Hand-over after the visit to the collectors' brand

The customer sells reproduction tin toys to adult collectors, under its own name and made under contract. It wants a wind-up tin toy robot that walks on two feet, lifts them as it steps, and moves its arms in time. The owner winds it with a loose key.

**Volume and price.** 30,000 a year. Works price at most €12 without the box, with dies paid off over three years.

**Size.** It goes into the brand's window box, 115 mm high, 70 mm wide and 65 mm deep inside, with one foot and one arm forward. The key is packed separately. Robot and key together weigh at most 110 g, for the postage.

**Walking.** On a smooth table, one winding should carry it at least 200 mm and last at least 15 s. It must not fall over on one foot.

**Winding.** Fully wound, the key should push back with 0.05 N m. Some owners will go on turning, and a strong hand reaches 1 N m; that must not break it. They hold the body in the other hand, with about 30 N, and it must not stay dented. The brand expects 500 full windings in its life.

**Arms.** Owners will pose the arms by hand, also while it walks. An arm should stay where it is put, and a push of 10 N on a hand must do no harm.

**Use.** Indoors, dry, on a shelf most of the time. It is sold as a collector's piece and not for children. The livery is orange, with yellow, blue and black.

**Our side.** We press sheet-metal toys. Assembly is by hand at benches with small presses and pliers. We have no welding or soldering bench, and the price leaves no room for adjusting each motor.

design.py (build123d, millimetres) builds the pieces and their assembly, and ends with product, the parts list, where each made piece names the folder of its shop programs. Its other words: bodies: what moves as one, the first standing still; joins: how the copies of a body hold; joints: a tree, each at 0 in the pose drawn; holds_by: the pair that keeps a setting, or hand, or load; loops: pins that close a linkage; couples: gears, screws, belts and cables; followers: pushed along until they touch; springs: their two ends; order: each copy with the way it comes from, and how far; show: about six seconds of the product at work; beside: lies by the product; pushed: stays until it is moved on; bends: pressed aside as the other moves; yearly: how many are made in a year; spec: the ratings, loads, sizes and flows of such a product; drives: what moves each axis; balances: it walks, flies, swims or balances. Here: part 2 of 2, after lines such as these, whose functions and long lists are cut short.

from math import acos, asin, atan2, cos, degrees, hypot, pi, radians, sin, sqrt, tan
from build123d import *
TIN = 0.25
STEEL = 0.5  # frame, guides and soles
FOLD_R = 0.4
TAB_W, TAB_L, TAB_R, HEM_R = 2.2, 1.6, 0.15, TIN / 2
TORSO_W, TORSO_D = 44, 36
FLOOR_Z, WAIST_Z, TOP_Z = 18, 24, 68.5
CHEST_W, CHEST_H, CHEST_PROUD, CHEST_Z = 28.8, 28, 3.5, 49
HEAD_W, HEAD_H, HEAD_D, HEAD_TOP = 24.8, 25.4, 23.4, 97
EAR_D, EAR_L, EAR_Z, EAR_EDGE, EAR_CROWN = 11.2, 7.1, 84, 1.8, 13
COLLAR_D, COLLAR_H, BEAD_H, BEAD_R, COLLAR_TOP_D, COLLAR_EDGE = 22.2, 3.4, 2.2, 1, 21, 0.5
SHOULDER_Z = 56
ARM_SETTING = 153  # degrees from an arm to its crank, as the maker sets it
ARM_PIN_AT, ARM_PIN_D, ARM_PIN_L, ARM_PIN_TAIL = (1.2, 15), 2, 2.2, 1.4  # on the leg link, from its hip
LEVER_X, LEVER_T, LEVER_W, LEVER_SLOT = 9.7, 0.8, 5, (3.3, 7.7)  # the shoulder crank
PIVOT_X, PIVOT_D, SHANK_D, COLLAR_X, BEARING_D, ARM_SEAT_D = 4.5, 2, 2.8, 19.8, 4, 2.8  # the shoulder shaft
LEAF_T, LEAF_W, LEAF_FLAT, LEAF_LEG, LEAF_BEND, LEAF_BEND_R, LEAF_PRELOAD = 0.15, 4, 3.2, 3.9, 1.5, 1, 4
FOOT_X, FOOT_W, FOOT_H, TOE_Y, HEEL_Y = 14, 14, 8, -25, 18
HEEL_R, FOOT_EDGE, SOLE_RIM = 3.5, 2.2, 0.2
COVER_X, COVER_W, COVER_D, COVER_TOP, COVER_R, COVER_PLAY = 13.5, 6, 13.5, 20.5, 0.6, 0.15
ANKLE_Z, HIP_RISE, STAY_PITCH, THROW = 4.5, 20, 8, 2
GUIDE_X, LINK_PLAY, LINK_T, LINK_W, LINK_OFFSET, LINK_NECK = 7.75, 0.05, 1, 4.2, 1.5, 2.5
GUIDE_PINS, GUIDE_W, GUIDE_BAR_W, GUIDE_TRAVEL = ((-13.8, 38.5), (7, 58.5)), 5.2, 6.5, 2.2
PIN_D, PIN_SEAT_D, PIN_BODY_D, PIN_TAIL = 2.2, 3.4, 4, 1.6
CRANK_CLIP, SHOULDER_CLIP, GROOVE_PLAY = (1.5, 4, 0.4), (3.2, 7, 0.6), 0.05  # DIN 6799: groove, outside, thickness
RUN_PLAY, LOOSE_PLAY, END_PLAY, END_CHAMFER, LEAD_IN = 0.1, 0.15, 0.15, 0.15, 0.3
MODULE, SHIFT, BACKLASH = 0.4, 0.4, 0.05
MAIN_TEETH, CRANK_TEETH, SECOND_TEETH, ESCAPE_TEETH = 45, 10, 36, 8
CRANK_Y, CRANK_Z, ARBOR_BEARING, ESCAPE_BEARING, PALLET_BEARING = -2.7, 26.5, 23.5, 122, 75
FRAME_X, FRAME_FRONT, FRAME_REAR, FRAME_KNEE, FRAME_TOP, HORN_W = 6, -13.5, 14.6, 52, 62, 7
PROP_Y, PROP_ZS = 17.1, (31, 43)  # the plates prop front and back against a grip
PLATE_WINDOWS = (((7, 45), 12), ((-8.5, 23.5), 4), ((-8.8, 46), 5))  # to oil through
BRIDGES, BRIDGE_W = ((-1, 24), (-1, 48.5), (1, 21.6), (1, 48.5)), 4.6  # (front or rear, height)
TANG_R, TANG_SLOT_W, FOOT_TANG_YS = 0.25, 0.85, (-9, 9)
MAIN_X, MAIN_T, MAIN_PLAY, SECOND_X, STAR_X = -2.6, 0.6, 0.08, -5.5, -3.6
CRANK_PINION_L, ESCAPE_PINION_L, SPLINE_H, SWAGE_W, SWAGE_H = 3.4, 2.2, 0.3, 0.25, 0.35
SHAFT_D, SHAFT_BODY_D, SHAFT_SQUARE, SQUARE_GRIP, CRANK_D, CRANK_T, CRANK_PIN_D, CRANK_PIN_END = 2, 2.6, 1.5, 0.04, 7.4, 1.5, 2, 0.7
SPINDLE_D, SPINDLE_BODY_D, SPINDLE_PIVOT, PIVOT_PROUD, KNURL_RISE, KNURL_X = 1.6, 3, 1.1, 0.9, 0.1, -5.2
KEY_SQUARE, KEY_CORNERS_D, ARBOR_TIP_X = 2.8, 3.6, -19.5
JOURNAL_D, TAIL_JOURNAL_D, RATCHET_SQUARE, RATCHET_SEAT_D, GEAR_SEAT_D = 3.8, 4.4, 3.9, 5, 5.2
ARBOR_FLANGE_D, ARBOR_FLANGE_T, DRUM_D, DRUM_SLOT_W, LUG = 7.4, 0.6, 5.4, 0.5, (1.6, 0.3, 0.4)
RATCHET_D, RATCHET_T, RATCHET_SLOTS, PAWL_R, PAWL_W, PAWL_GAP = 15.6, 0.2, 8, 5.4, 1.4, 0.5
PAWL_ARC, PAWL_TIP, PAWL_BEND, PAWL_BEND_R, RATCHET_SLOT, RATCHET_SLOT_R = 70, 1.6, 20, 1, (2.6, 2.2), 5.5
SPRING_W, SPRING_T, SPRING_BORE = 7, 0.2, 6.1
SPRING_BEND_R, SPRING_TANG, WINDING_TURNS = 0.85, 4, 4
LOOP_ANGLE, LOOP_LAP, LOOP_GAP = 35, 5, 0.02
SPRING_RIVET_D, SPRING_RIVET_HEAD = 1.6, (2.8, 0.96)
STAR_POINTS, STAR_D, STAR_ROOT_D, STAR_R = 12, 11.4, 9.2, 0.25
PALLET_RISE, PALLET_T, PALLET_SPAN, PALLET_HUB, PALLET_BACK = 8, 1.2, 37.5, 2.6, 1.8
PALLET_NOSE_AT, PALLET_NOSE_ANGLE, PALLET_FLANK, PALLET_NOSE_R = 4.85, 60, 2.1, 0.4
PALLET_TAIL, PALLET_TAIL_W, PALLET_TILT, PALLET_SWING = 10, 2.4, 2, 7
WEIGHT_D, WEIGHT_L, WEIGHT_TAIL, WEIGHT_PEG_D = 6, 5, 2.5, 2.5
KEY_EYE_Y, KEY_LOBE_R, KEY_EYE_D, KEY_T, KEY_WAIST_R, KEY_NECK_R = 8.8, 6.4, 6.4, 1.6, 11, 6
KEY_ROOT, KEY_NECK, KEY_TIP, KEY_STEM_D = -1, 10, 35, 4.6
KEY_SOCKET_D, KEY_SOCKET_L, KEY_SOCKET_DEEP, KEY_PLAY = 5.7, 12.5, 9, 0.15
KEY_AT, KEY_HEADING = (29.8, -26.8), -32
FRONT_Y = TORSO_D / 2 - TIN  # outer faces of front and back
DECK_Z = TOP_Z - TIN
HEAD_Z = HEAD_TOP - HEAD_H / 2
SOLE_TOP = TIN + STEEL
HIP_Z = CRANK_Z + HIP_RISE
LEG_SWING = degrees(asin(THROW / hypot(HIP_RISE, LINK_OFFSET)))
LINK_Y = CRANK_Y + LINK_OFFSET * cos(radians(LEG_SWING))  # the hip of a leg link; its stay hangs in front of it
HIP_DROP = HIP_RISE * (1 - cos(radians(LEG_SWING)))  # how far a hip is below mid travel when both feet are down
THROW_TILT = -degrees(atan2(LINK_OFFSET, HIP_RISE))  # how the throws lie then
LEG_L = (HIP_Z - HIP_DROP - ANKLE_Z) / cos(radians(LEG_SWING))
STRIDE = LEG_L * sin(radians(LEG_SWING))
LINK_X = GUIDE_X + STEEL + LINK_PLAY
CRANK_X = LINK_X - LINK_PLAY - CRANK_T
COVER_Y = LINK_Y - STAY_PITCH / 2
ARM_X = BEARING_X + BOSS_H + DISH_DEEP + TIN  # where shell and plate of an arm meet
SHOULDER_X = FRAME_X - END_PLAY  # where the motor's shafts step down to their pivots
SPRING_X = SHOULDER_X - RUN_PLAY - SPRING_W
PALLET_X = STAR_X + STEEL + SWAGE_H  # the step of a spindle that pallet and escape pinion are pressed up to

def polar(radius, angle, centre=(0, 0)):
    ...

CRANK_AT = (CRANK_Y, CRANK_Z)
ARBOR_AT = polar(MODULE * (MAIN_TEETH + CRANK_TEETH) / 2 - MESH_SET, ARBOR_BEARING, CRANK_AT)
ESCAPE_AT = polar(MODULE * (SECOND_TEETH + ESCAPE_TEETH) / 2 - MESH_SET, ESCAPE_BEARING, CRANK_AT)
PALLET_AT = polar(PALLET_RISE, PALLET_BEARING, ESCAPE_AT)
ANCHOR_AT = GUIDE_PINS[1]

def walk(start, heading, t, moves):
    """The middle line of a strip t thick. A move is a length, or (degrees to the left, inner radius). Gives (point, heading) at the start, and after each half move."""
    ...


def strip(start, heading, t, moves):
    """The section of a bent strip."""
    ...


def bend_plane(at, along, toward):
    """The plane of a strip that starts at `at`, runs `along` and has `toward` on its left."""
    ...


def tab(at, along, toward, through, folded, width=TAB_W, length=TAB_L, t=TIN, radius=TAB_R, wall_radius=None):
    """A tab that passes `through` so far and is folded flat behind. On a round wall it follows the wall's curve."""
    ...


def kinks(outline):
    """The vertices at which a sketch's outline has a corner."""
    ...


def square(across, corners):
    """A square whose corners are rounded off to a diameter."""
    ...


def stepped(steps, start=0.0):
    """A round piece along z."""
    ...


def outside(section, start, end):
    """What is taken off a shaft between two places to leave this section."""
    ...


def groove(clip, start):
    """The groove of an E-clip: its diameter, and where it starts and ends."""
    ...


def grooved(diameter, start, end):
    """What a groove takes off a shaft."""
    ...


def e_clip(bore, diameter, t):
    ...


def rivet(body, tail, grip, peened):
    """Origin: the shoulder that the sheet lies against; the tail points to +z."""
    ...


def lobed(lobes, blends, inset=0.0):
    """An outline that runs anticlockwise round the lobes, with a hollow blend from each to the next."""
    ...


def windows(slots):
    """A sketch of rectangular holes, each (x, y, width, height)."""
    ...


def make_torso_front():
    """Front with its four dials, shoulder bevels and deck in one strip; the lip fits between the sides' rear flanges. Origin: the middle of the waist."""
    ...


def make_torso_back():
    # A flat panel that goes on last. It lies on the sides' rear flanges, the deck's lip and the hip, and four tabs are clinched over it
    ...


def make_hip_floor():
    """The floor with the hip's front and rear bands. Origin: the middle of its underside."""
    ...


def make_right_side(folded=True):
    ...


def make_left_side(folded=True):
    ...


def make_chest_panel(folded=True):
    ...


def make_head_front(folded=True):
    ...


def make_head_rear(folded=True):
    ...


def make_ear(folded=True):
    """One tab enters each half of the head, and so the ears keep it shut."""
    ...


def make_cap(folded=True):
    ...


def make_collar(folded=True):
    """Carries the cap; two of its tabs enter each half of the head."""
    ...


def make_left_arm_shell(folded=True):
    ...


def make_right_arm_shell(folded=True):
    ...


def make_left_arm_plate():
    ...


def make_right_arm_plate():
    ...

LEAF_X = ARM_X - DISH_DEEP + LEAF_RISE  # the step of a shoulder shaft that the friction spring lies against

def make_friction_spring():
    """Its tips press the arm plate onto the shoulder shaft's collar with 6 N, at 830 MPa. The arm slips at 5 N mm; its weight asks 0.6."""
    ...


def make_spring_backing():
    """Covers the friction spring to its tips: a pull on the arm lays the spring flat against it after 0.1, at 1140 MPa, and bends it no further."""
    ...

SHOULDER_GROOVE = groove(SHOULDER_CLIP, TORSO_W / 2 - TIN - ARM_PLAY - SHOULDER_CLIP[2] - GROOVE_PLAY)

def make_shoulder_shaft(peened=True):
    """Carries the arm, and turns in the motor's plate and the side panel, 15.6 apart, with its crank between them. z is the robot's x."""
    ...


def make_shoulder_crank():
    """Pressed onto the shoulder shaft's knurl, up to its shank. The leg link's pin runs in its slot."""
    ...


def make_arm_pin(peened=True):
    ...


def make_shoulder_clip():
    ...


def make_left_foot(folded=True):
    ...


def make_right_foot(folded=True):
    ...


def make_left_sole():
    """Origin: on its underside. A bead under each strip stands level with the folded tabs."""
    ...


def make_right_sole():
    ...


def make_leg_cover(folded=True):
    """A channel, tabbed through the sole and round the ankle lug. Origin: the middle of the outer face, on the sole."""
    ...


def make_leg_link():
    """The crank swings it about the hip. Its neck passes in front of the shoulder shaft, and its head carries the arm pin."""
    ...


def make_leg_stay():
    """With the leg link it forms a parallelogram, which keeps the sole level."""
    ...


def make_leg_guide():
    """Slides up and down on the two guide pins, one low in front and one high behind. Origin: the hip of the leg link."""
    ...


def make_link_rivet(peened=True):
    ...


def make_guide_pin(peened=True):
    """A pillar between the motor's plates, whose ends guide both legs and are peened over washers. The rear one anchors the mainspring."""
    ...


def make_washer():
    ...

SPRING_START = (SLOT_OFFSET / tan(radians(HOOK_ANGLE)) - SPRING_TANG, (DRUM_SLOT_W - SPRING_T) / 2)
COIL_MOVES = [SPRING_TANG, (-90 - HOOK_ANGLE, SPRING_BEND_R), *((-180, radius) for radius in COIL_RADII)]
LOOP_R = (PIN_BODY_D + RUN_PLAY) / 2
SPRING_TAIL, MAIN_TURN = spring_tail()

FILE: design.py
LOOP_RUN = (2 * LOOP_R - LOOP_GAP - (LOOP_R + SPRING_T + SPRING_BEND_R) * (1 - cos(radians(LOOP_ANGLE)))) / sin(radians(LOOP_ANGLE))
SPRING_MOVES = [*COIL_MOVES, SPRING_TAIL, *[(-90 - LOOP_ANGLE / 2, LOOP_R)] * 2, LOOP_RUN, (LOOP_ANGLE, SPRING_BEND_R), LOOP_LAP]
SPRING_STATIONS = walk(SPRING_START, 0, SPRING_T, SPRING_MOVES)
LOOP_MIDDLE, (LAP_MIDDLE, LAP_HEADING) = SPRING_STATIONS[-9][0], SPRING_STATIONS[-2]
LAP = Plane(origin=(*polar(LOOP_GAP / 2 - SPRING_T / 2, LAP_HEADING - 90, LAP_MIDDLE), SPRING_W / 2), z_dir=(*polar(1, LAP_HEADING + 90), 0))  # where the rivet sits


def spring_point(point):
    """Where a point of the mainspring's middle line lies in the robot."""
    return [SPRING_X + SPRING_W / 2, *polar(hypot(*point), degrees(atan2(point[1], point[0])) + MAIN_TURN, ARBOR_AT)]


def make_mainspring():
    """Drawn run down, at its preload. The tang lies in the arbor's slot; the outer end is riveted to a loop round the rear guide pin.
    After four turns it gives 50 N mm at 1070 MPa, and 1140 MPa when solid. It has no stop work: once it lies solid, loop and arbor bear the hand's 1 N m."""
    with BuildPart() as spring:
        extrude(strip(SPRING_START, 0, SPRING_T, SPRING_MOVES), SPRING_W, dir=(0, 0, 1))
        with Locations(LAP):
            Cylinder((SPRING_RIVET_D + RUN_PLAY) / 2, 6 * SPRING_T, mode=Mode.SUBTRACT)
    return spring.part


def make_spring_rivet():
    grip, (head_d, head_h) = 2 * SPRING_T, SPRING_RIVET_HEAD
    with BuildPart() as set_rivet:
        with BuildSketch(Plane.XZ):
            with BuildLine():
                Polyline((head_d / 2, 0), (SPRING_RIVET_D / 2, 0), (SPRING_RIVET_D / 2, -grip), (head_d / 2, -grip))
                TangentArc((0, head_h), (head_d / 2, 0), tangent=(1, 0))
                TangentArc((0, -grip - head_h), (head_d / 2, -grip), tangent=(1, 0))
                Line((0, head_h), (0, -grip - head_h))
            make_face()
        revolve(axis=Axis.Z)
    return set_rivet.part


def plate_outline(bridged, journal):
    """A plate of the motor as (y, z), with its bearings. The one that the bridges enter is wider; the other has a tongue between them."""
    margin = 0 if bridged else PROP_Y - FRAME_REAR
    front, rear, floor, deck = FRAME_FRONT - margin, FRAME_REAR + margin, FLOOR_Z + TIN, DECK_Z - TIN
    corners = [(front, floor), (rear, floor), (rear, FRAME_KNEE), (ANCHOR_AT[0] + PIN_BODY_D / 2, FRAME_TOP), (HORN_W / 2, FRAME_TOP), (HORN_W / 2, deck),
               (-HORN_W / 2, deck), (-HORN_W / 2, FRAME_TOP - HORN_W / 2), (front, FRAME_KNEE)]
    holes = [(ARBOR_AT, journal + RUN_PLAY), (CRANK_AT, SHAFT_D + RUN_PLAY), ((0, SHOULDER_Z), PIVOT_D + RUN_PLAY), *PLATE_WINDOWS]
    holes += [*((at, SPINDLE_PIVOT + RUN_PLAY) for at in (ESCAPE_AT, PALLET_AT)), *((at, PIN_SEAT_D + 0.04) for at in GUIDE_PINS)]
    with BuildSketch() as outline:
        Polygon(*corners, align=None)
        with Locations((PROP_Y, PROP_ZS[0])):
            Rectangle(PROP_Y, PROP_ZS[1] - PROP_ZS[0], align=(Align.MAX, Align.MIN))
        with Locations(GUIDE_PINS[0]):
            Circle(PROP_Y + GUIDE_PINS[0][0])
        fillet(kinks(outline), 0.5)
        with Locations((0, deck)):  # locates the deck
            RectangleRounded(TAB_W, 2 * (TIN + TAB_L), 0.5)
        for place, diameter in holes:
            with Locations(place):
                Circle(diameter / 2, mode=Mode.SUBTRACT)
    return outline.sketch


def floor_tangs(toward, folded):
    return [tab((y, FLOOR_Z + TIN, STEEL / 2), (0, -1, 0), (0, 0, toward), TIN + 0.01, folded, t=STEEL, radius=TANG_R) for y in FOOT_TANG_YS]


def bridge_y(end):
    """Where a bridge leaves the frame, and the middle of its sheet."""
    root = FRAME_FRONT if end < 0 else FRAME_REAR
    return root, root + end * (FOLD_R + STEEL / 2)


def make_motor_frame(folded=True):
    """The right plate, with four bridges that carry the left one. x and y are the robot's y and z."""
    with BuildPart() as frame:
        extrude(plate_outline(True, JOURNAL_D), STEEL, dir=(0, 0, 1))
        for end, z in BRIDGES:
            root, middle = bridge_y(end)
            plane = bend_plane((root, z, STEEL / 2), (end, 0, 0), (0, 0, 1))
            extrude(plane * strip((0, 0), 0, STEEL, [(90, FOLD_R), 2 * FRAME_X - FOLD_R]), BRIDGE_W / 2, both=True)
            add(tab((middle, z, STEEL + 2 * FRAME_X), (0, 0, 1), (-end, 0, 0), STEEL, folded, t=STEEL, radius=TANG_R))
        add(floor_tangs(1, folded))
    return frame.part


def bridge_slots():
    return [(bridge_y(end)[1] - end * ((TANG_SLOT_W - STEEL) / 2 - 0.05), z, TANG_SLOT_W, TAB_W + 0.1) for end, z in BRIDGES]


def make_motor_plate(folded=True):
    with BuildPart() as plate:
        extrude(plate_outline(False, TAIL_JOURNAL_D) - windows(bridge_slots()), STEEL, dir=(0, 0, 1))
        add(floor_tangs(-1, folded))
    return plate.part


RATCHET_X = MAIN_X - MAIN_PLAY  # the step that the ratchet disc lies against
FLANGE_X = MAIN_X + MAIN_T + MAIN_PLAY
DRUM_X = FLANGE_X + ARBOR_FLANGE_T
PIVOT_L = END_PLAY + STEEL + PIVOT_PROUD
KEY_SQUARE_END = -SHOULDER_X - PIVOT_L
ARBOR = ((KEY_CORNERS_D, KEY_SQUARE_END - ARBOR_TIP_X, 2 * LEAD_IN), (JOURNAL_D, PIVOT_L, LEAD_IN), (RATCHET_SEAT_D, RATCHET_X + SHOULDER_X), (GEAR_SEAT_D, FLANGE_X - RATCHET_X),
         (ARBOR_FLANGE_D, ARBOR_FLANGE_T), (DRUM_D, SHOULDER_X - DRUM_X), (TAIL_JOURNAL_D, PIVOT_L, LEAD_IN))


def make_arbor(staked=True):
    """Key square, journal, ratchet seat, gear seat, flange, drum and tail journal. z is the robot's x.
    The drum's slot is sawn in from the tail, so that the coiled spring slides on."""
    with BuildPart() as arbor:
        add(stepped(ARBOR, ARBOR_TIP_X))
        add(outside(square(KEY_SQUARE, KEY_CORNERS_D), ARBOR_TIP_X, KEY_SQUARE_END), mode=Mode.SUBTRACT)
        add(outside(square(RATCHET_SQUARE, RATCHET_SEAT_D), -SHOULDER_X, RATCHET_X), mode=Mode.SUBTRACT)
        with Locations((0, 0, DRUM_X)):
            Box(2 * DRUM_D, DRUM_SLOT_W, 2 * FRAME_X, align=(Align.CENTER, Align.CENTER, Align.MIN), mode=Mode.SUBTRACT)
        if staked:
            wide, proud, high = LUG
            with Locations((0, 0, RATCHET_X - RATCHET_T - high / 2)):
                with PolarLocations(RATCHET_SQUARE / 2, 4):
                    Box(2 * proud, wide, high)
    return arbor.part


def tip_radius(teeth, shift):
    """A pinion's tips are shortened to keep a land."""
    return MODULE * (teeth / 2 + 1 + shift - 0.2 * (shift > 0))


def gear_outline(teeth, shift):
    """Involute teeth of 20 degrees; the first tooth points along x."""
    pressure, pitch = radians(20), MODULE * teeth / 2
    base, tip, root = pitch * cos(pressure), tip_radius(teeth, shift), pitch - MODULE * (1.25 - shift)
    thick = MODULE * (pi / 2 + 2 * shift * tan(pressure)) - BACKLASH

    def half_angle(radius):
        angle = acos(min(base / radius, 1))
        return degrees(thick / (2 * pitch) + tan(pressure) - pressure - tan(angle) + angle)

    foot = max(base, root)
    radii = (foot, (2 * foot + tip) / 3, tip)
    with BuildSketch() as outline:
        with BuildLine():
            for k in range(teeth):
                middle = 360 * k / teeth
                for side in (-1, 1):
                    ThreePointArc(*(polar(radius, middle + side * half_angle(radius)) for radius in radii))
                    if root < base:
                        Line(*(polar(radius, middle + side * half_angle(base)) for radius in (root, base)))
                Line(*(polar(tip, middle + side * half_angle(tip)) for side in (-1, 1)))
                Line(polar(root, middle + half_angle(foot)), polar(root, middle + 360 / teeth - half_angle(foot)))
        make_face()
    return outline.sketch


def spline_d(teeth):
    return MODULE * (teeth - 2.5 + 2 * SHIFT) + 2 * SPLINE_H


def spline(teeth):
    """The stubs of a pinion's teeth, on which its wheel sits."""
    with BuildSketch() as stubs:
        add(gear_outline(teeth, SHIFT))
        Circle(spline_d(teeth) / 2, mode=Mode.INTERSECT)
    return stubs.sketch


def pinion(teeth, length, bore, staked):
    """Origin: the shoulder that the wheel lies against; the seat points to +z."""
    with BuildPart() as piece:
        extrude(gear_outline(teeth, SHIFT), length, dir=(0, 0, -1))
        extrude(spline(teeth), STEEL + (SWAGE_H if staked else 2 * SWAGE_H), dir=(0, 0, 1))
        if staked:
            with Locations((0, 0, STEEL + SWAGE_H / 2)):
                Cylinder(spline_d(teeth) / 2 + SWAGE_W, SWAGE_H)
        Cylinder(bore / 2, 4 * length, mode=Mode.SUBTRACT)
    return piece.part


def make_crank_pinion(staked=True):
    return pinion(CRANK_TEETH, CRANK_PINION_L, SHAFT_D, staked)


def make_escape_pinion(staked=True):
    return pinion(ESCAPE_TEETH, ESCAPE_PINION_L, SPINDLE_D, staked)


PAWL_REACH = (PAWL_BEND_R + RATCHET_T) * sin(radians(PAWL_BEND)) + PAWL_TIP * cos(radians(PAWL_BEND))


def make_main_gear():
    """Free on the arbor. The pawls push on the ends of its eight slots, and their tips swing clear of the sides."""
    long, wide = RATCHET_SLOT
    with BuildPart() as gear:
        with BuildSketch():
            add(gear_outline(MAIN_TEETH, -SHIFT))
            Circle((GEAR_SEAT_D + RUN_PLAY) / 2, mode=Mode.SUBTRACT)
            with PolarLocations(0, RATCHET_SLOTS):
                add(windows([(RATCHET_SLOT_R, long / 2 - PAWL_REACH, wide, long)]), mode=Mode.SUBTRACT)
        extrude(amount=MAIN_T)
    return gear.part


def ratchet_outline():
    """The disc with two curved pawls, up to where their tips are bent."""
    inner, outer, wide = PAWL_R - PAWL_W / 2, PAWL_R + PAWL_W / 2, PAWL_W + 2 * PAWL_GAP
    with BuildSketch() as outline:
        Circle(RATCHET_D / 2)
        add(square(RATCHET_SQUARE + 0.04, RATCHET_SEAT_D + 0.04), mode=Mode.SUBTRACT)
        for turn in (0, 180):
            for radius in (inner - PAWL_GAP / 2, outer + PAWL_GAP / 2):
                SlotArc(Edge.make_three_point_arc(*(polar(radius, turn + PAWL_ARC * k / 2) for k in range(3))), PAWL_GAP, mode=Mode.SUBTRACT)
            with PolarLocations(PAWL_R, 1, turn):
                Rectangle(wide, PAWL_REACH + PAWL_GAP + 0.1, align=(Align.CENTER, Align.MAX), mode=Mode.SUBTRACT)
    return outline.sketch


def make_ratchet_disc():
    with BuildPart() as disc:
        extrude(ratchet_outline(), RATCHET_T, dir=(0, 0, 1))
        for side in (-1, 1):
            plane = bend_plane((side * PAWL_R, 0, RATCHET_T / 2), (0, -side, 0), (0, 0, 1))
            extrude(plane * strip((0, 0), 0, RATCHET_T, [(PAWL_BEND, PAWL_BEND_R), PAWL_TIP]), PAWL_W / 2, both=True)
    return disc.part


def make_second_gear():
    with BuildPart() as gear:
        extrude(gear_outline(SECOND_TEETH, -SHIFT) - spline(CRANK_TEETH), STEEL, dir=(0, 0, 1))
    return gear.part


def make_escape_wheel():
    """Its points are blunt, so that they lift the pallet's noses instead of wedging them: friction would have to reach 0.7."""
    with BuildPart() as wheel:
        with BuildSketch() as star:
            Polygon(*(polar((STAR_ROOT_D if k % 2 else STAR_D) / 2, 180 * k / STAR_POINTS) for k in range(2 * STAR_POINTS)), align=None)
            fillet(star.vertices(), STAR_R)
            add(spline(ESCAPE_TEETH), mode=Mode.SUBTRACT)
        extrude(amount=STEEL)
    return wheel.part


PALLET_TAIL_ANGLE = 180 - PALLET_BEARING  # the tail stands upright, so that its weight leans on neither nose


def make_pallet():
    """An anchor over two and a half points of the escape wheel, with a tail for its weight. Origin: its spindle."""
    way, tail = 90 - PALLET_SPAN, polar(PALLET_TAIL, PALLET_TAIL_ANGLE)
    nose = polar(PALLET_NOSE_AT, way, (0, -PALLET_RISE))
    inner, outer = (polar(PALLET_FLANK, way + side * PALLET_NOSE_ANGLE / 2, nose) for side in (1, -1))
    half = [inner, nose, outer, polar(PALLET_BACK, 90, outer)]
    with BuildPart() as pallet:
        with BuildSketch() as outline:
            Polygon(*half, (0, PALLET_HUB), *((-x, y) for x, y in half[::-1]), align=None)
            with Locations(polar(PALLET_TAIL / 2, PALLET_TAIL_ANGLE)):
                Rectangle(PALLET_TAIL, PALLET_TAIL_W, rotation=PALLET_TAIL_ANGLE)
            with Locations(tail):
                Circle(WEIGHT_D / 2)
            fillet(kinks(outline), PALLET_NOSE_R)
            with Locations(tail):
                Circle((WEIGHT_TAIL + 0.05) / 2, mode=Mode.SUBTRACT)
            Circle(SPINDLE_D / 2, mode=Mode.SUBTRACT)
        extrude(amount=PALLET_T)
    return pallet.part


PALLET_WEIGHT = ((WEIGHT_PEG_D, SHOULDER_X - END_PLAY - PALLET_X - WEIGHT_L), (WEIGHT_D, WEIGHT_L))


def make_pallet_weight(peened=True):
    """Its peg props the pallet upright on the motor plate until the frame is on, and runs clear of it afterwards."""
    return rivet(PALLET_WEIGHT, WEIGHT_TAIL, PALLET_T, peened)


SPINDLE_END = (SPINDLE_PIVOT, PIVOT_L, 1.2 * LEAD_IN)
SPINDLE_KNURL = (KNURL_X, PALLET_X)
SPINDLE = (SPINDLE_END, (SPINDLE_D, KNURL_X + SHOULDER_X), (SPINDLE_D + KNURL_RISE, PALLET_X - KNURL_X), (SPINDLE_BODY_D, SHOULDER_X - PALLET_X), SPINDLE_END)


def make_spindle():
    """The escape pinion or the pallet is pressed over its knurl, up to the step; that lines up the escapement. Its pivots are pointed."""
    return stepped(SPINDLE, -SHOULDER_X - PIVOT_L)


SHAFT_END = CRANK_X + CRANK_T - RUN_PLAY
SHAFT_KNURL = (KNURL_X, SECOND_X + STEEL + CRANK_PINION_L)
SHAFT_TIP = (SHAFT_D, SHAFT_END - CRANK_X, 1.2 * LEAD_IN)
CRANKSHAFT = (SHAFT_TIP, (SHAFT_D, KNURL_X + CRANK_X), (SHAFT_D + KNURL_RISE, SHAFT_KNURL[1] - KNURL_X), (SHAFT_BODY_D, SHOULDER_X - SHAFT_KNURL[1]), (SHAFT_D, CRANK_X - SHOULDER_X), SHAFT_TIP)


def make_crankshaft():
    """Its pinion is pressed over the knurl, up to the step; the squares clock the cranks."""
    with BuildPart() as shaft:
        add(stepped(CRANKSHAFT, -SHAFT_END))
        for start, end in ((-SHAFT_END, -CRANK_X), (CRANK_X, SHAFT_END)):
            add(outside(square(SHAFT_SQUARE, SHAFT_D), start, end), mode=Mode.SUBTRACT)
    return shaft.part


CRANK_GROOVE = groove(CRANK_CLIP, CRANK_T + LINK_T + 2 * LINK_PLAY)
CRANK = ((CRANK_D, CRANK_T), (CRANK_PIN_D, CRANK_GROOVE[2] + CRANK_PIN_END - CRANK_T, LEAD_IN))


def make_crank():
    """A pin with a wide head, which is pressed off centre onto the crankshaft's square. An E-clip keeps the leg link on. Origin: under the pin."""
    with BuildPart() as crank:
        add(stepped(CRANK))
        add(grooved(*CRANK_GROOVE), mode=Mode.SUBTRACT)
        with Locations((-THROW, 0, 0)):
            Box(SHAFT_SQUARE - SQUARE_GRIP, SHAFT_SQUARE - SQUARE_GRIP, 2 * CRANK_T, mode=Mode.SUBTRACT)
    return crank.part


def make_crank_clip():
    return e_clip(*CRANK_CLIP)


# ---------------------------------------------------------------- key

def key_bow():
    return lobed((((0, KEY_EYE_Y), KEY_LOBE_R), ((0, -KEY_EYE_Y), KEY_LOBE_R), ((KEY_NECK, 0), KEY_STEM_D / 2 - 0.3)), (KEY_WAIST_R, KEY_NECK_R, KEY_NECK_R))


def make_key():
    """Die-cast in one piece: a flat bow, and a round stem that ends in a socket for the arbor's square. Origin: the middle of the bow."""
    steps = ((KEY_STEM_D, KEY_TIP - KEY_SOCKET_L - KEY_ROOT, LEAD_IN), (KEY_SOCKET_D, KEY_SOCKET_L, LEAD_IN))
    with BuildPart() as key:
        with BuildSketch():
            add(key_bow())
            with Locations((0, KEY_EYE_Y), (0, -KEY_EYE_Y)):
                Circle(KEY_EYE_D / 2, mode=Mode.SUBTRACT)
        extrude(amount=KEY_T / 2, both=True)
        add(Plane.YZ.location * stepped(steps, KEY_ROOT))
        extrude(Plane.YZ.offset(KEY_TIP - KEY_SOCKET_DEEP) * square(KEY_SQUARE + KEY_PLAY, KEY_CORNERS_D + KEY_PLAY), 2 * KEY_SOCKET_DEEP, dir=(1, 0, 0), mode=Mode.SUBTRACT)
    return key.part


# ---------------------------------------------------------------- placing

def across(x, place, turn=0.0, way=1):
    """For a piece whose z runs across the robot, to +x or to -x: at (y, z), turned about +x."""
    return Location(Plane(origin=(x, *place), x_dir=(0, *polar(1, turn)), z_dir=(way, 0, 0)))


def outward(hand, x, place, turn=0.0):
    """For an upright piece whose z points out of the robot's left (1) or right (-1) side."""
    return across(hand * x, place, turn + 90 * (1 - hand), hand)


def meshed(turn, teeth, bearing, pinion_teeth):
    """How far a pinion is turned that meshes with a wheel; the bearing runs from the wheel to it."""
    return bearing + 180 + (180 - (turn - bearing) * teeth) / pinion_teeth


CRANK_TURN = meshed(MAIN_TURN, MAIN_TEETH, ARBOR_BEARING + 180, CRANK_TEETH)
ESCAPE_TURN = meshed(CRANK_TURN, SECOND_TEETH, ESCAPE_BEARING, ESCAPE_TEETH)
PALLET_TURN = PALLET_BEARING - 90 + PALLET_TILT


def hip_at(back=0.0):
    return LINK_Y + back, HIP_Z - HIP_DROP


def ankle_at(hand, back=0.0):
    return polar(LEG_L, hand * LEG_SWING - 90, hip_at(back))


def arm_pin_at(hand):
    return polar(hypot(*ARM_PIN_AT), degrees(atan2(ARM_PIN_AT[1], ARM_PIN_AT[0])) + hand * LEG_SWING, hip_at())


def lever_angle(hand):
    """The angle about x at which a shoulder crank's slot lies over its leg link's pin."""
    y, z = arm_pin_at(hand)
    return degrees(atan2(z - SHOULDER_Z, y))


def arm_swing(hand):
    return lever_angle(hand) - ARM_SETTING


def crank_pin_at(hand):
    return polar(hand * THROW, THROW_TILT, CRANK_AT)


if __name__ == "__main__":
    both, shoulder = (-1, 1), (0, SHOULDER_Z)
    ear, cover, link, stay, guide = make_ear(), make_leg_cover(), make_leg_link(), make_leg_stay(), make_leg_guide()
    link_rivet, arm_pin, leaf, backing = make_link_rivet(), make_arm_pin(), make_friction_spring(), make_spring_backing()
    shoulder_shaft, shoulder_crank, shoulder_clip = make_shoulder_shaft(), make_shoulder_crank(), make_shoulder_clip()
    spindle, guide_pin, crank, crank_clip, washer = make_spindle(), make_guide_pin(), make_crank(), make_crank_clip(), make_washer()
    assembly = Compound(children=[
        Location((0, 0, WAIST_Z)) * make_torso_front(),  # Torso front-1
        Location((0, FRONT_Y, WAIST_Z), (90, 0, 0)) * make_torso_back(),  # Torso back-1
        Location((0, 0, FLOOR_Z)) * make_hip_floor(),  # Hip floor-1
        outward(-1, TORSO_W / 2, (0, WAIST_Z)) * make_right_side(),  # Right side-1
        outward(1, TORSO_W / 2, (0, WAIST_Z)) * make_left_side(),  # Left side-1

        Location((0, -FRONT_Y, CHEST_Z), (90, 0, 0)) * make_chest_panel(),  # Chest panel-1
        Location((0, 0, HEAD_Z), (90, 0, 0)) * make_head_front(),  # Head front-1
        Location((0, 0, HEAD_Z), (90, 180, 0)) * make_head_rear(),  # Head rear-1
        *[across(hand * HEAD_W / 2, (0, EAR_Z), 0, hand) * ear for hand in both],  # Ear
        Location((0, 0, HEAD_TOP)) * make_collar(),  # Collar-1
        Location((0, 0, HEAD_TOP + COLLAR_H)) * make_cap(),  # Cap-1
        outward(-1, ARM_X, shoulder, arm_swing(-1)) * make_right_arm_shell(),  # Right arm shell-1
        outward(1, ARM_X, shoulder, arm_swing(1)) * make_left_arm_shell(),  # Left arm shell-1
        outward(-1, ARM_X, shoulder, arm_swing(-1)) * make_right_arm_plate(),  # Right arm plate-1
        outward(1, ARM_X, shoulder, arm_swing(1)) * make_left_arm_plate(),  # Left arm plate-1
        *[across(0, shoulder, lever_angle(hand), hand) * shoulder_shaft for hand in both],  # Shoulder shaft
        *[across(hand * LEVER_X, shoulder, lever_angle(hand), hand) * shoulder_crank for hand in both],  # Shoulder crank
        *[across(hand * SHOULDER_GROOVE[1], shoulder, -90, hand) * shoulder_clip for hand in both],  # Shoulder clip
        *[across(hand * LEAF_X, shoulder, lever_angle(hand), hand) * leaf for hand in both],  # Friction spring
        *[across(hand * (LEAF_X + LEAF_T), shoulder, lever_angle(hand), hand) * backing for hand in both],  # Spring backing
        Location((-FOOT_X, -STRIDE, SOLE_TOP)) * make_right_foot(),  # Right foot-1
        Location((FOOT_X, STRIDE, SOLE_TOP)) * make_left_foot(),  # Left foot-1
        Location((-FOOT_X, -STRIDE, TIN)) * make_right_sole(),  # Right sole-1
        Location((FOOT_X, STRIDE, TIN)) * make_left_sole(),  # Left sole-1
        *[Location((hand * COVER_X, COVER_Y + hand * STRIDE, SOLE_TOP), (0, 0, 90 * (1 - hand))) * cover for hand in both],  # Leg cover
        *[across(hand * (LINK_X + LINK_T / 2) - LINK_T / 2, hip_at(), hand * LEG_SWING) * link for hand in both],  # Leg link
        *[across(hand * (LINK_X + LINK_T / 2) - LINK_T / 2, hip_at(-STAY_PITCH), hand * LEG_SWING) * stay for hand in both],  # Leg stay
        *[across(hand * (GUIDE_X + STEEL / 2) - STEEL / 2, hip_at()) * guide for hand in both],  # Leg guide
        *[across(hand * (GUIDE_X + STEEL), at, 0, -hand) * link_rivet for hand in both for back in (0, -STAY_PITCH) for at in (hip_at(back), ankle_at(hand, back))],  # Link rivet
        *[across(hand * (LINK_X + LINK_T), arm_pin_at(hand), 0, -hand) * arm_pin for hand in both],  # Arm pin
        *[across(0, at) * guide_pin for at in GUIDE_PINS],  # Guide pin
        *[outward(hand, LINK_X, at) * washer for hand in both for at in GUIDE_PINS],  # Washer
        across(-FRAME_X - STEEL, (0, 0)) * make_motor_frame(),  # Motor frame-1
        across(FRAME_X, (0, 0)) * make_motor_plate(),  # Motor plate-1
        across(0, ARBOR_AT, MAIN_TURN) * make_arbor(),  # Arbor-1
        across(SPRING_X, ARBOR_AT, MAIN_TURN) * make_mainspring(),  # Mainspring-1
        across(SPRING_X, ARBOR_AT, MAIN_TURN) * LAP.location * make_spring_rivet(),  # Spring rivet-1
        across(MAIN_X, ARBOR_AT, MAIN_TURN) * make_main_gear(),  # Main gear-1
        across(RATCHET_X - RATCHET_T, ARBOR_AT, MAIN_TURN) * make_ratchet_disc(),  # Ratchet disc-1
        across(0, CRANK_AT, THROW_TILT) * make_crankshaft(),  # Crankshaft-1
        across(SECOND_X + STEEL, CRANK_AT, CRANK_TURN, -1) * make_crank_pinion(),  # Crank pinion-1
        across(SECOND_X, CRANK_AT, CRANK_TURN) * make_second_gear(),  # Second gear-1
        *[outward(hand, CRANK_X, crank_pin_at(hand), THROW_TILT) * crank for hand in both],  # Crank
        *[across(hand * (CRANK_X + CRANK_GROOVE[1]), crank_pin_at(hand), -90, hand) * crank_clip for hand in both],  # Crank clip
        across(STAR_X, ESCAPE_AT, ESCAPE_TURN) * make_escape_pinion(),  # Escape pinion-1
        across(STAR_X, ESCAPE_AT, ESCAPE_TURN) * make_escape_wheel(),  # Escape wheel-1
        across(PALLET_X - PALLET_T, PALLET_AT, PALLET_TURN) * make_pallet(),  # Pallet-1
        across(PALLET_X, polar(PALLET_TAIL, PALLET_TAIL_ANGLE + PALLET_TURN, PALLET_AT), 0, -1) * make_pallet_weight(),  # Pallet weight-1
        *[across(0, at) * spindle for at in (ESCAPE_AT, PALLET_AT)],  # Spindle
        Location((*KEY_AT, KEY_SOCKET_D / 2), (0, 0, KEY_HEADING)) * make_key(),  # Key-1
    ])


def made(name, material, finish, **words):
    return name, {"folder": name.lower().replace(" ", "_"), "material": material, "finish": finish, **words}


def limb(hand):
    """Bodies, joins, joints and order of one leg and one arm."""
    side, n = ("right", 1) if hand < 0 else ("left", 2)
    name = side.title()
    sole, foot, shell, plate, panel = (f"{name} {piece}-1" for piece in ("sole", "foot", "arm shell", "arm plate", "side"))
    cover, link, stay, guide, pin, crank, crank_clip = (f"{piece}-{n}" for piece in ("Leg cover", "Leg link", "Leg stay", "Leg guide", "Arm pin", "Crank", "Crank clip"))
    shaft, lever, clip, leaf, backing = (f"{piece}-{n}" for piece in ("Shoulder shaft", "Shoulder crank", "Shoulder clip", "Friction spring", "Spring backing"))
    rivets, washers = [f"Link rivet-{4 * n - 3 + k}" for k in range(4)], [f"Washer-{2 * n - 1 + k}" for k in range(2)]
    out, inside, x = [hand, 0, 0], [-hand, 0, 0], hand * (LINK_X + LINK_T / 2)
    lean = [0, *polar(27, 90 + hand * LEG_SWING)]
    over_the_links = [[0, 0, COVER_TOP - FOOT_H + FOOT_EDGE], [0, -hand * 1.8, 0], lean, [0, 1.2, 0], lean]
    return {
        "bodies": {f"{side} guide": [guide, *rivets[::2]], f"{side} leg": [link, pin], f"{side} stay": [stay], f"{side} foot": [sole, foot, cover, *rivets[1::2]],
                   f"{side} shoulder crank": [shaft, lever, clip, leaf, backing], f"{side} arm": [plate, shell]},
        "joins": [[foot, sole, "stake"], [cover, sole, "stake"], *([rivet_, guide, "stake"] for rivet_ in rivets[::2]), *([rivet_, sole, "stake"] for rivet_ in rivets[1::2]),
                  [pin, link, "stake"], [shell, plate, "stake"], [shaft, leaf, "stake"], [shaft, backing, "stake"], [shaft, lever, "press"],
                  *([panel, wall, "stake"] for wall in ("Torso front-1", "Torso back-1", "Hip floor-1")),
                  [crank, "Crankshaft-1", "press"], *([f"Guide pin-{k + 1}", washer_, "stake"] for k, washer_ in enumerate(washers)),
                  *([f"Ear-{n}", half, "stake"] for half in ("Head front-1", "Head rear-1"))],
        "joints": [
            {"name": f"{side} lift", "type": "slide", "on": "frame", "moves": f"{side} guide", "at": [hand * GUIDE_X, *GUIDE_PINS[0]], "axis": [0, 0, 1], "range": [HIP_DROP - GUIDE_TRAVEL, HIP_DROP + GUIDE_TRAVEL]},
            {"name": f"{side} hip", "type": "hinge", "on": f"{side} guide", "moves": f"{side} leg", "at": [x, *hip_at()], "axis": [1, 0, 0]},
            {"name": f"{side} stay", "type": "hinge", "on": f"{side} guide", "moves": f"{side} stay", "at": [x, *hip_at(-STAY_PITCH)], "axis": [1, 0, 0]},
            {"name": f"{side} ankle", "type": "hinge", "on": f"{side} leg", "moves": f"{side} foot", "at": [x, *ankle_at(hand)], "axis": [1, 0, 0]},
            {"name": f"{side} shoulder", "type": "hinge", "on": "frame", "moves": f"{side} shoulder crank", "at": [hand * TORSO_W / 2, 0, SHOULDER_Z], "axis": [1, 0, 0]},
            {"name": f"{side} arm", "type": "hinge", "on": f"{side} shoulder crank", "moves": f"{side} arm", "at": [hand * ARM_X, 0, SHOULDER_Z], "axis": [1, 0, 0], "holds_by": [leaf, plate]}],
        "loops": [{"between": [f"{side} leg", "crank"], "at": [x, *crank_pin_at(hand)], "axis": [1, 0, 0]},
                  {"between": [f"{side} stay", f"{side} foot"], "at": [x, *ankle_at(hand, -STAY_PITCH)], "axis": [1, 0, 0]},
                  {"between": [f"{side} shoulder crank", f"{side} leg"], "type": "slot", "at": [hand * (LEVER_X + LEVER_T / 2), *arm_pin_at(hand)], "axis": [1, 0, 0],
                   "along": [0, *polar(1, lever_angle(hand))]}],
        "leg": [
            {"group": f"{side} leg", "steps": [
                {"put": [sole]}, {"put": [link, stay], "from": out, "travel": 10}, {"put": rivets[1::2], "from": out, "travel": 5},
                {"put": [cover], "path": [[0, 0, 3], [10 * hand, 0, 0]]}, {"put": [foot], "path": over_the_links},
                {"put": [guide], "from": inside, "travel": 5}, {"put": [*rivets[::2], pin], "from": out, "travel": 5}]},
            {"put": [f"@{side} leg"], "from": out, "travel": 40}, {"put": washers, "from": out, "travel": 6}, {"put": [crank_clip], "from": [0, 0, 1], "travel": 5}],
        # The arm is closed on the bench. The back is still off when its side goes on, so the crank's slot is led onto the link's pin in plain view
        "arm": [
            {"group": f"{side} side", "steps": [
                {"put": [backing]}, *({"put": [piece], "from": inside, "travel": 8} for piece in (leaf, plate, shaft)), {"put": [shell], "from": out, "travel": 8},
                {"put": [panel], "from": inside, "travel": 22}, {"put": [clip], "from": [0, 0, 1], "travel": 6}, {"put": [lever], "from": inside, "travel": 8}]},
            {"put": [f"@{side} side"], "from": out, "travel": 20}]}


RIGHT, LEFT = limb(-1), limb(1)
SHEET, HEADED = "steel DC01", "cold-heading steel C10C"
ORANGE, YELLOW, BLUE, BLACK = "#e2501e paint", "#dcc814 paint", "#1660dc paint", "#14141c paint"
TO_LEFT, TO_RIGHT, UP = [1, 0, 0], [-1, 0, 0], [0, 0, 1]

product = {
    "name": "Wind-up tin robot MS519R",
    "yearly": 30000,
    "pieces": dict([
        *(made(name, SHEET, ORANGE) for name in ("Torso front", "Torso back", "Hip floor")),
        *(made(name, SHEET, ORANGE, set=True) for name in ("Right side", "Left side", "Head front", "Head rear", "Right arm shell", "Left arm shell")),
        made("Chest panel", SHEET, BLUE, set=True),
        *(made(name, SHEET, YELLOW, set=True) for name in ("Ear", "Cap")),
        *(made(name, SHEET, BLACK, set=True) for name in ("Collar", "Right foot", "Left foot", "Leg cover")),
        *(made(name, SHEET, BLACK) for name in ("Right sole", "Left sole")),
        *(made(name, SHEET, "tin") for name in ("Right arm plate", "Left arm plate")),
        *(made(name, SHEET, "blackened steel") for name in ("Leg link", "Leg stay")),
        *(made(name, SHEET, "zinc steel", set=True) for name in ("Motor frame", "Motor plate")),
        *(made(name, SHEET, "zinc steel") for name in ("Leg guide", "Main gear", "Second gear", "Pallet", "Shoulder crank", "Spring backing")),
        made("Key", "zinc Zamak 5", "tin"),
        made("Escape wheel", "brass C260", "brass"),
        *(made(name, HEADED, "zinc steel", set=True) for name in ("Link rivet", "Guide pin", "Arm pin", "Shoulder shaft")),
        made("Arbor", "steel C45", "zinc steel", set=True),  # hardened and tempered, to yield at 490 MPa or more
        *(made(name, HEADED, "zinc steel") for name in ("Crankshaft", "Spindle", "Crank")),
        *(made(name, "brass C260", "brass", set=True) for name in ("Crank pinion", "Escape pinion", "Pallet weight")),
        *(made(name, "spring steel", "blackened steel", flexible=True) for name in ("Mainspring", "Ratchet disc", "Friction spring")),
        ("Crank clip", {"bought": "DIN6799 1.5"}),
        ("Shoulder clip", {"bought": "DIN6799 3.2"}),
        ("Spring rivet", {"bought": "RIVET 1.6x0.4"}),
        ("Washer", {"bought": "plain washer ISO 7089, 1.7 x 4 x 0.3", "material": "steel DC01", "finish": "zinc steel", "grams": 0.024})]),
    "bodies": {
        "frame": ["Motor frame-1"],
        "main gear": ["Main gear-1"],
        "arbor": ["Arbor-1", "Ratchet disc-1"],
        "crank": ["Crankshaft-1", "Crank pinion-1", "Second gear-1", "Crank-1", "Crank-2", "Crank clip-1", "Crank clip-2"],
        "escape wheel": ["Spindle-1", "Escape pinion-1", "Escape wheel-1"],
        "pallet": ["Spindle-2", "Pallet-1", "Pallet weight-1"],
        **RIGHT["bodies"], **LEFT["bodies"]},
    "joins": [
        ["Motor frame-1", "Motor plate-1", "stake"], ["Motor frame-1", "Hip floor-1", "stake"], ["Motor plate-1", "Hip floor-1", "stake"],
        ["Arbor-1", "Ratchet disc-1", "stake"], ["Crank pinion-1", "Second gear-1", "stake"], ["Escape pinion-1", "Escape wheel-1", "stake"], ["Pallet weight-1", "Pallet-1", "stake"],
        ["Spring rivet-1", "Mainspring-1", "stake"], ["Crankshaft-1", "Crank pinion-1", "press"], ["Spindle-1", "Escape pinion-1", "press"], ["Spindle-2", "Pallet-1", "press"],
        *([piece, "Torso front-1", "stake"] for piece in ("Chest panel-1", "Head front-1", "Head rear-1")),
        ["Cap-1", "Collar-1", "stake"], ["Collar-1", "Head front-1", "stake"], ["Collar-1", "Head rear-1", "stake"],
        *RIGHT["joins"], *LEFT["joins"]],
    "joints": [
        # The main gear has no stop: its range is what one winding lets it run
        {"name": "main gear", "type": "hinge", "on": "frame", "moves": "main gear", "at": [0, *ARBOR_AT], "axis": [1, 0, 0], "range": [-360 * WINDING_TURNS, 0]},
        {"name": "wind", "type": "hinge", "on": "main gear", "moves": "arbor", "at": [MAIN_X, *ARBOR_AT], "axis": [1, 0, 0], "holds_by": ["Ratchet disc-1", "Main gear-1"]},
        {"name": "crank", "type": "hinge", "on": "frame", "moves": "crank", "at": [0, *CRANK_AT], "axis": [1, 0, 0]},
        {"name": "escape wheel", "type": "hinge", "on": "frame", "moves": "escape wheel", "at": [0, *ESCAPE_AT], "axis": [1, 0, 0]},
        # The pallet has no stop but the escape wheel: its range is the most that the wheel's gaps allow
        {"name": "pallet", "type": "hinge", "on": "frame", "moves": "pallet", "at": [0, *PALLET_AT], "axis": [1, 0, 0], "range": [-PALLET_SWING - PALLET_TILT, PALLET_SWING - PALLET_TILT]},
        *RIGHT["joints"], *LEFT["joints"]],
    "loops": [*RIGHT["loops"], *LEFT["loops"]],
    "couples": [
        {"follows": "crank", "drive": "main gear", "ratio": -MAIN_TEETH / CRANK_TEETH, "between": ["Crank pinion-1", "Main gear-1"]},
        {"follows": "escape wheel", "drive": "crank", "ratio": -SECOND_TEETH / ESCAPE_TEETH, "between": ["Escape pinion-1", "Second gear-1"]}],
    "followers": [{"joint": "pallet", "between": ["Pallet-1", "Escape wheel-1"], "pushed": True}],
    # Pivots, teeth and the pallet's noses are oiled, and shoulders, leg pivots and guides greased, before the back goes on
    # The mainspring gives 50 N mm after four turns of the key, and 10 when run down: about 16 turns of the crank, 260 mm in 20 s.
    "drives": [{"joint": "main gear", "by": ["Motor frame-1", "Main gear-1"], "rated": 0.03, "peak": 0.05, "speed": 75}],
    "bends": [["Ratchet disc-1", "Main gear-1"]],
    "springs": [{"copy": "Mainspring-1", "from": ["frame", spring_point(LOOP_MIDDLE)], "to": ["arbor", spring_point(SPRING_START)]}],
    "order": [
        {"put": ["Motor plate-1"]},
        {"put": ["Guide pin-1", "Guide pin-2"], "from": TO_RIGHT, "travel": 10},
        {"group": "spring", "steps": [{"put": ["Mainspring-1"]}, {"put": ["Spring rivet-1"], "from": [0, *polar(1, LAP_HEADING + 90 + MAIN_TURN)], "travel": 4}]},
        {"group": "arbor", "steps": [{"put": ["Main gear-1"]}, {"put": ["Arbor-1"], "from": TO_LEFT, "travel": 25}, {"put": ["Ratchet disc-1"], "from": TO_RIGHT, "travel": 22},
                                     {"put": ["@spring"], "from": TO_LEFT, "travel": 10}]},
        {"put": ["@arbor"], "from": TO_RIGHT, "travel": 20},
        {"group": "pallet", "steps": [{"put": ["Pallet-1"]}, {"put": ["Pallet weight-1"], "from": TO_LEFT, "travel": 6}, {"put": ["Spindle-2"], "from": TO_LEFT, "travel": 8}]},
        {"put": ["@pallet"], "from": TO_RIGHT, "travel": 20},
        {"group": "escape", "steps": [{"put": ["Escape wheel-1"]}, {"put": ["Escape pinion-1"], "from": TO_RIGHT, "travel": 5}, {"put": ["Spindle-1"], "from": TO_LEFT, "travel": 8}]},
        {"put": ["@escape"], "from": TO_RIGHT, "travel": 20},
        {"group": "crankshaft", "steps": [{"put": ["Second gear-1"]}, {"put": ["Crank pinion-1"], "from": TO_LEFT, "travel": 5}, {"put": ["Crankshaft-1"], "from": TO_LEFT, "travel": 10}]},
        {"put": ["@crankshaft"], "from": TO_RIGHT, "travel": 22},
        {"put": ["Motor frame-1"], "from": TO_RIGHT, "travel": 32},
        {"put": ["Crank-1"], "from": TO_RIGHT, "travel": 6},
        {"put": ["Crank-2"], "from": TO_LEFT, "travel": 6},
        {"put": ["Hip floor-1"], "from": [0, 0, -1], "travel": 15},
        *RIGHT["leg"], *LEFT["leg"],
        {"group": "hat", "steps": [{"put": ["Collar-1"]}, {"put": ["Cap-1"], "from": UP, "travel": 5}]},
        {"group": "head", "steps": [
            {"put": ["Head front-1"]}, {"put": ["Head rear-1"], "from": [0, 1, 0], "travel": 6}, {"put": ["Ear-1"], "from": TO_RIGHT, "travel": 6},
            {"put": ["Ear-2"], "from": TO_LEFT, "travel": 6}, {"put": ["@hat"], "from": UP, "travel": 6}]},
        {"group": "front", "steps": [{"put": ["Torso front-1"]}, {"put": ["Chest panel-1"], "from": [0, -1, 0], "travel": 6}, {"put": ["@head"], "from": UP, "travel": 6}]},
        {"put": ["@front"], "from": UP, "travel": 55},
        *RIGHT["arm"], *LEFT["arm"],
        {"put": ["Torso back-1"], "from": [0, 1, 0], "travel": 6},
        {"put": ["Key-1"], "from": UP, "travel": 10}],
    "show": [{"move": {"wind": 720}, "seconds": 1.5}, {"move": {"main gear": -340}, "seconds": 4.7, "steady": True}],
    "beside": ["Key-1"],
    "balances": True,
    "spec": {"grams": 105, "loads": [{"joint": "wind", "newton_metres": 0.05}], "work": [{"drive": "main gear", "by": "spring", "out": "left lift", "travel": 2 * (THROW - RUN_PLAY)}]},
}
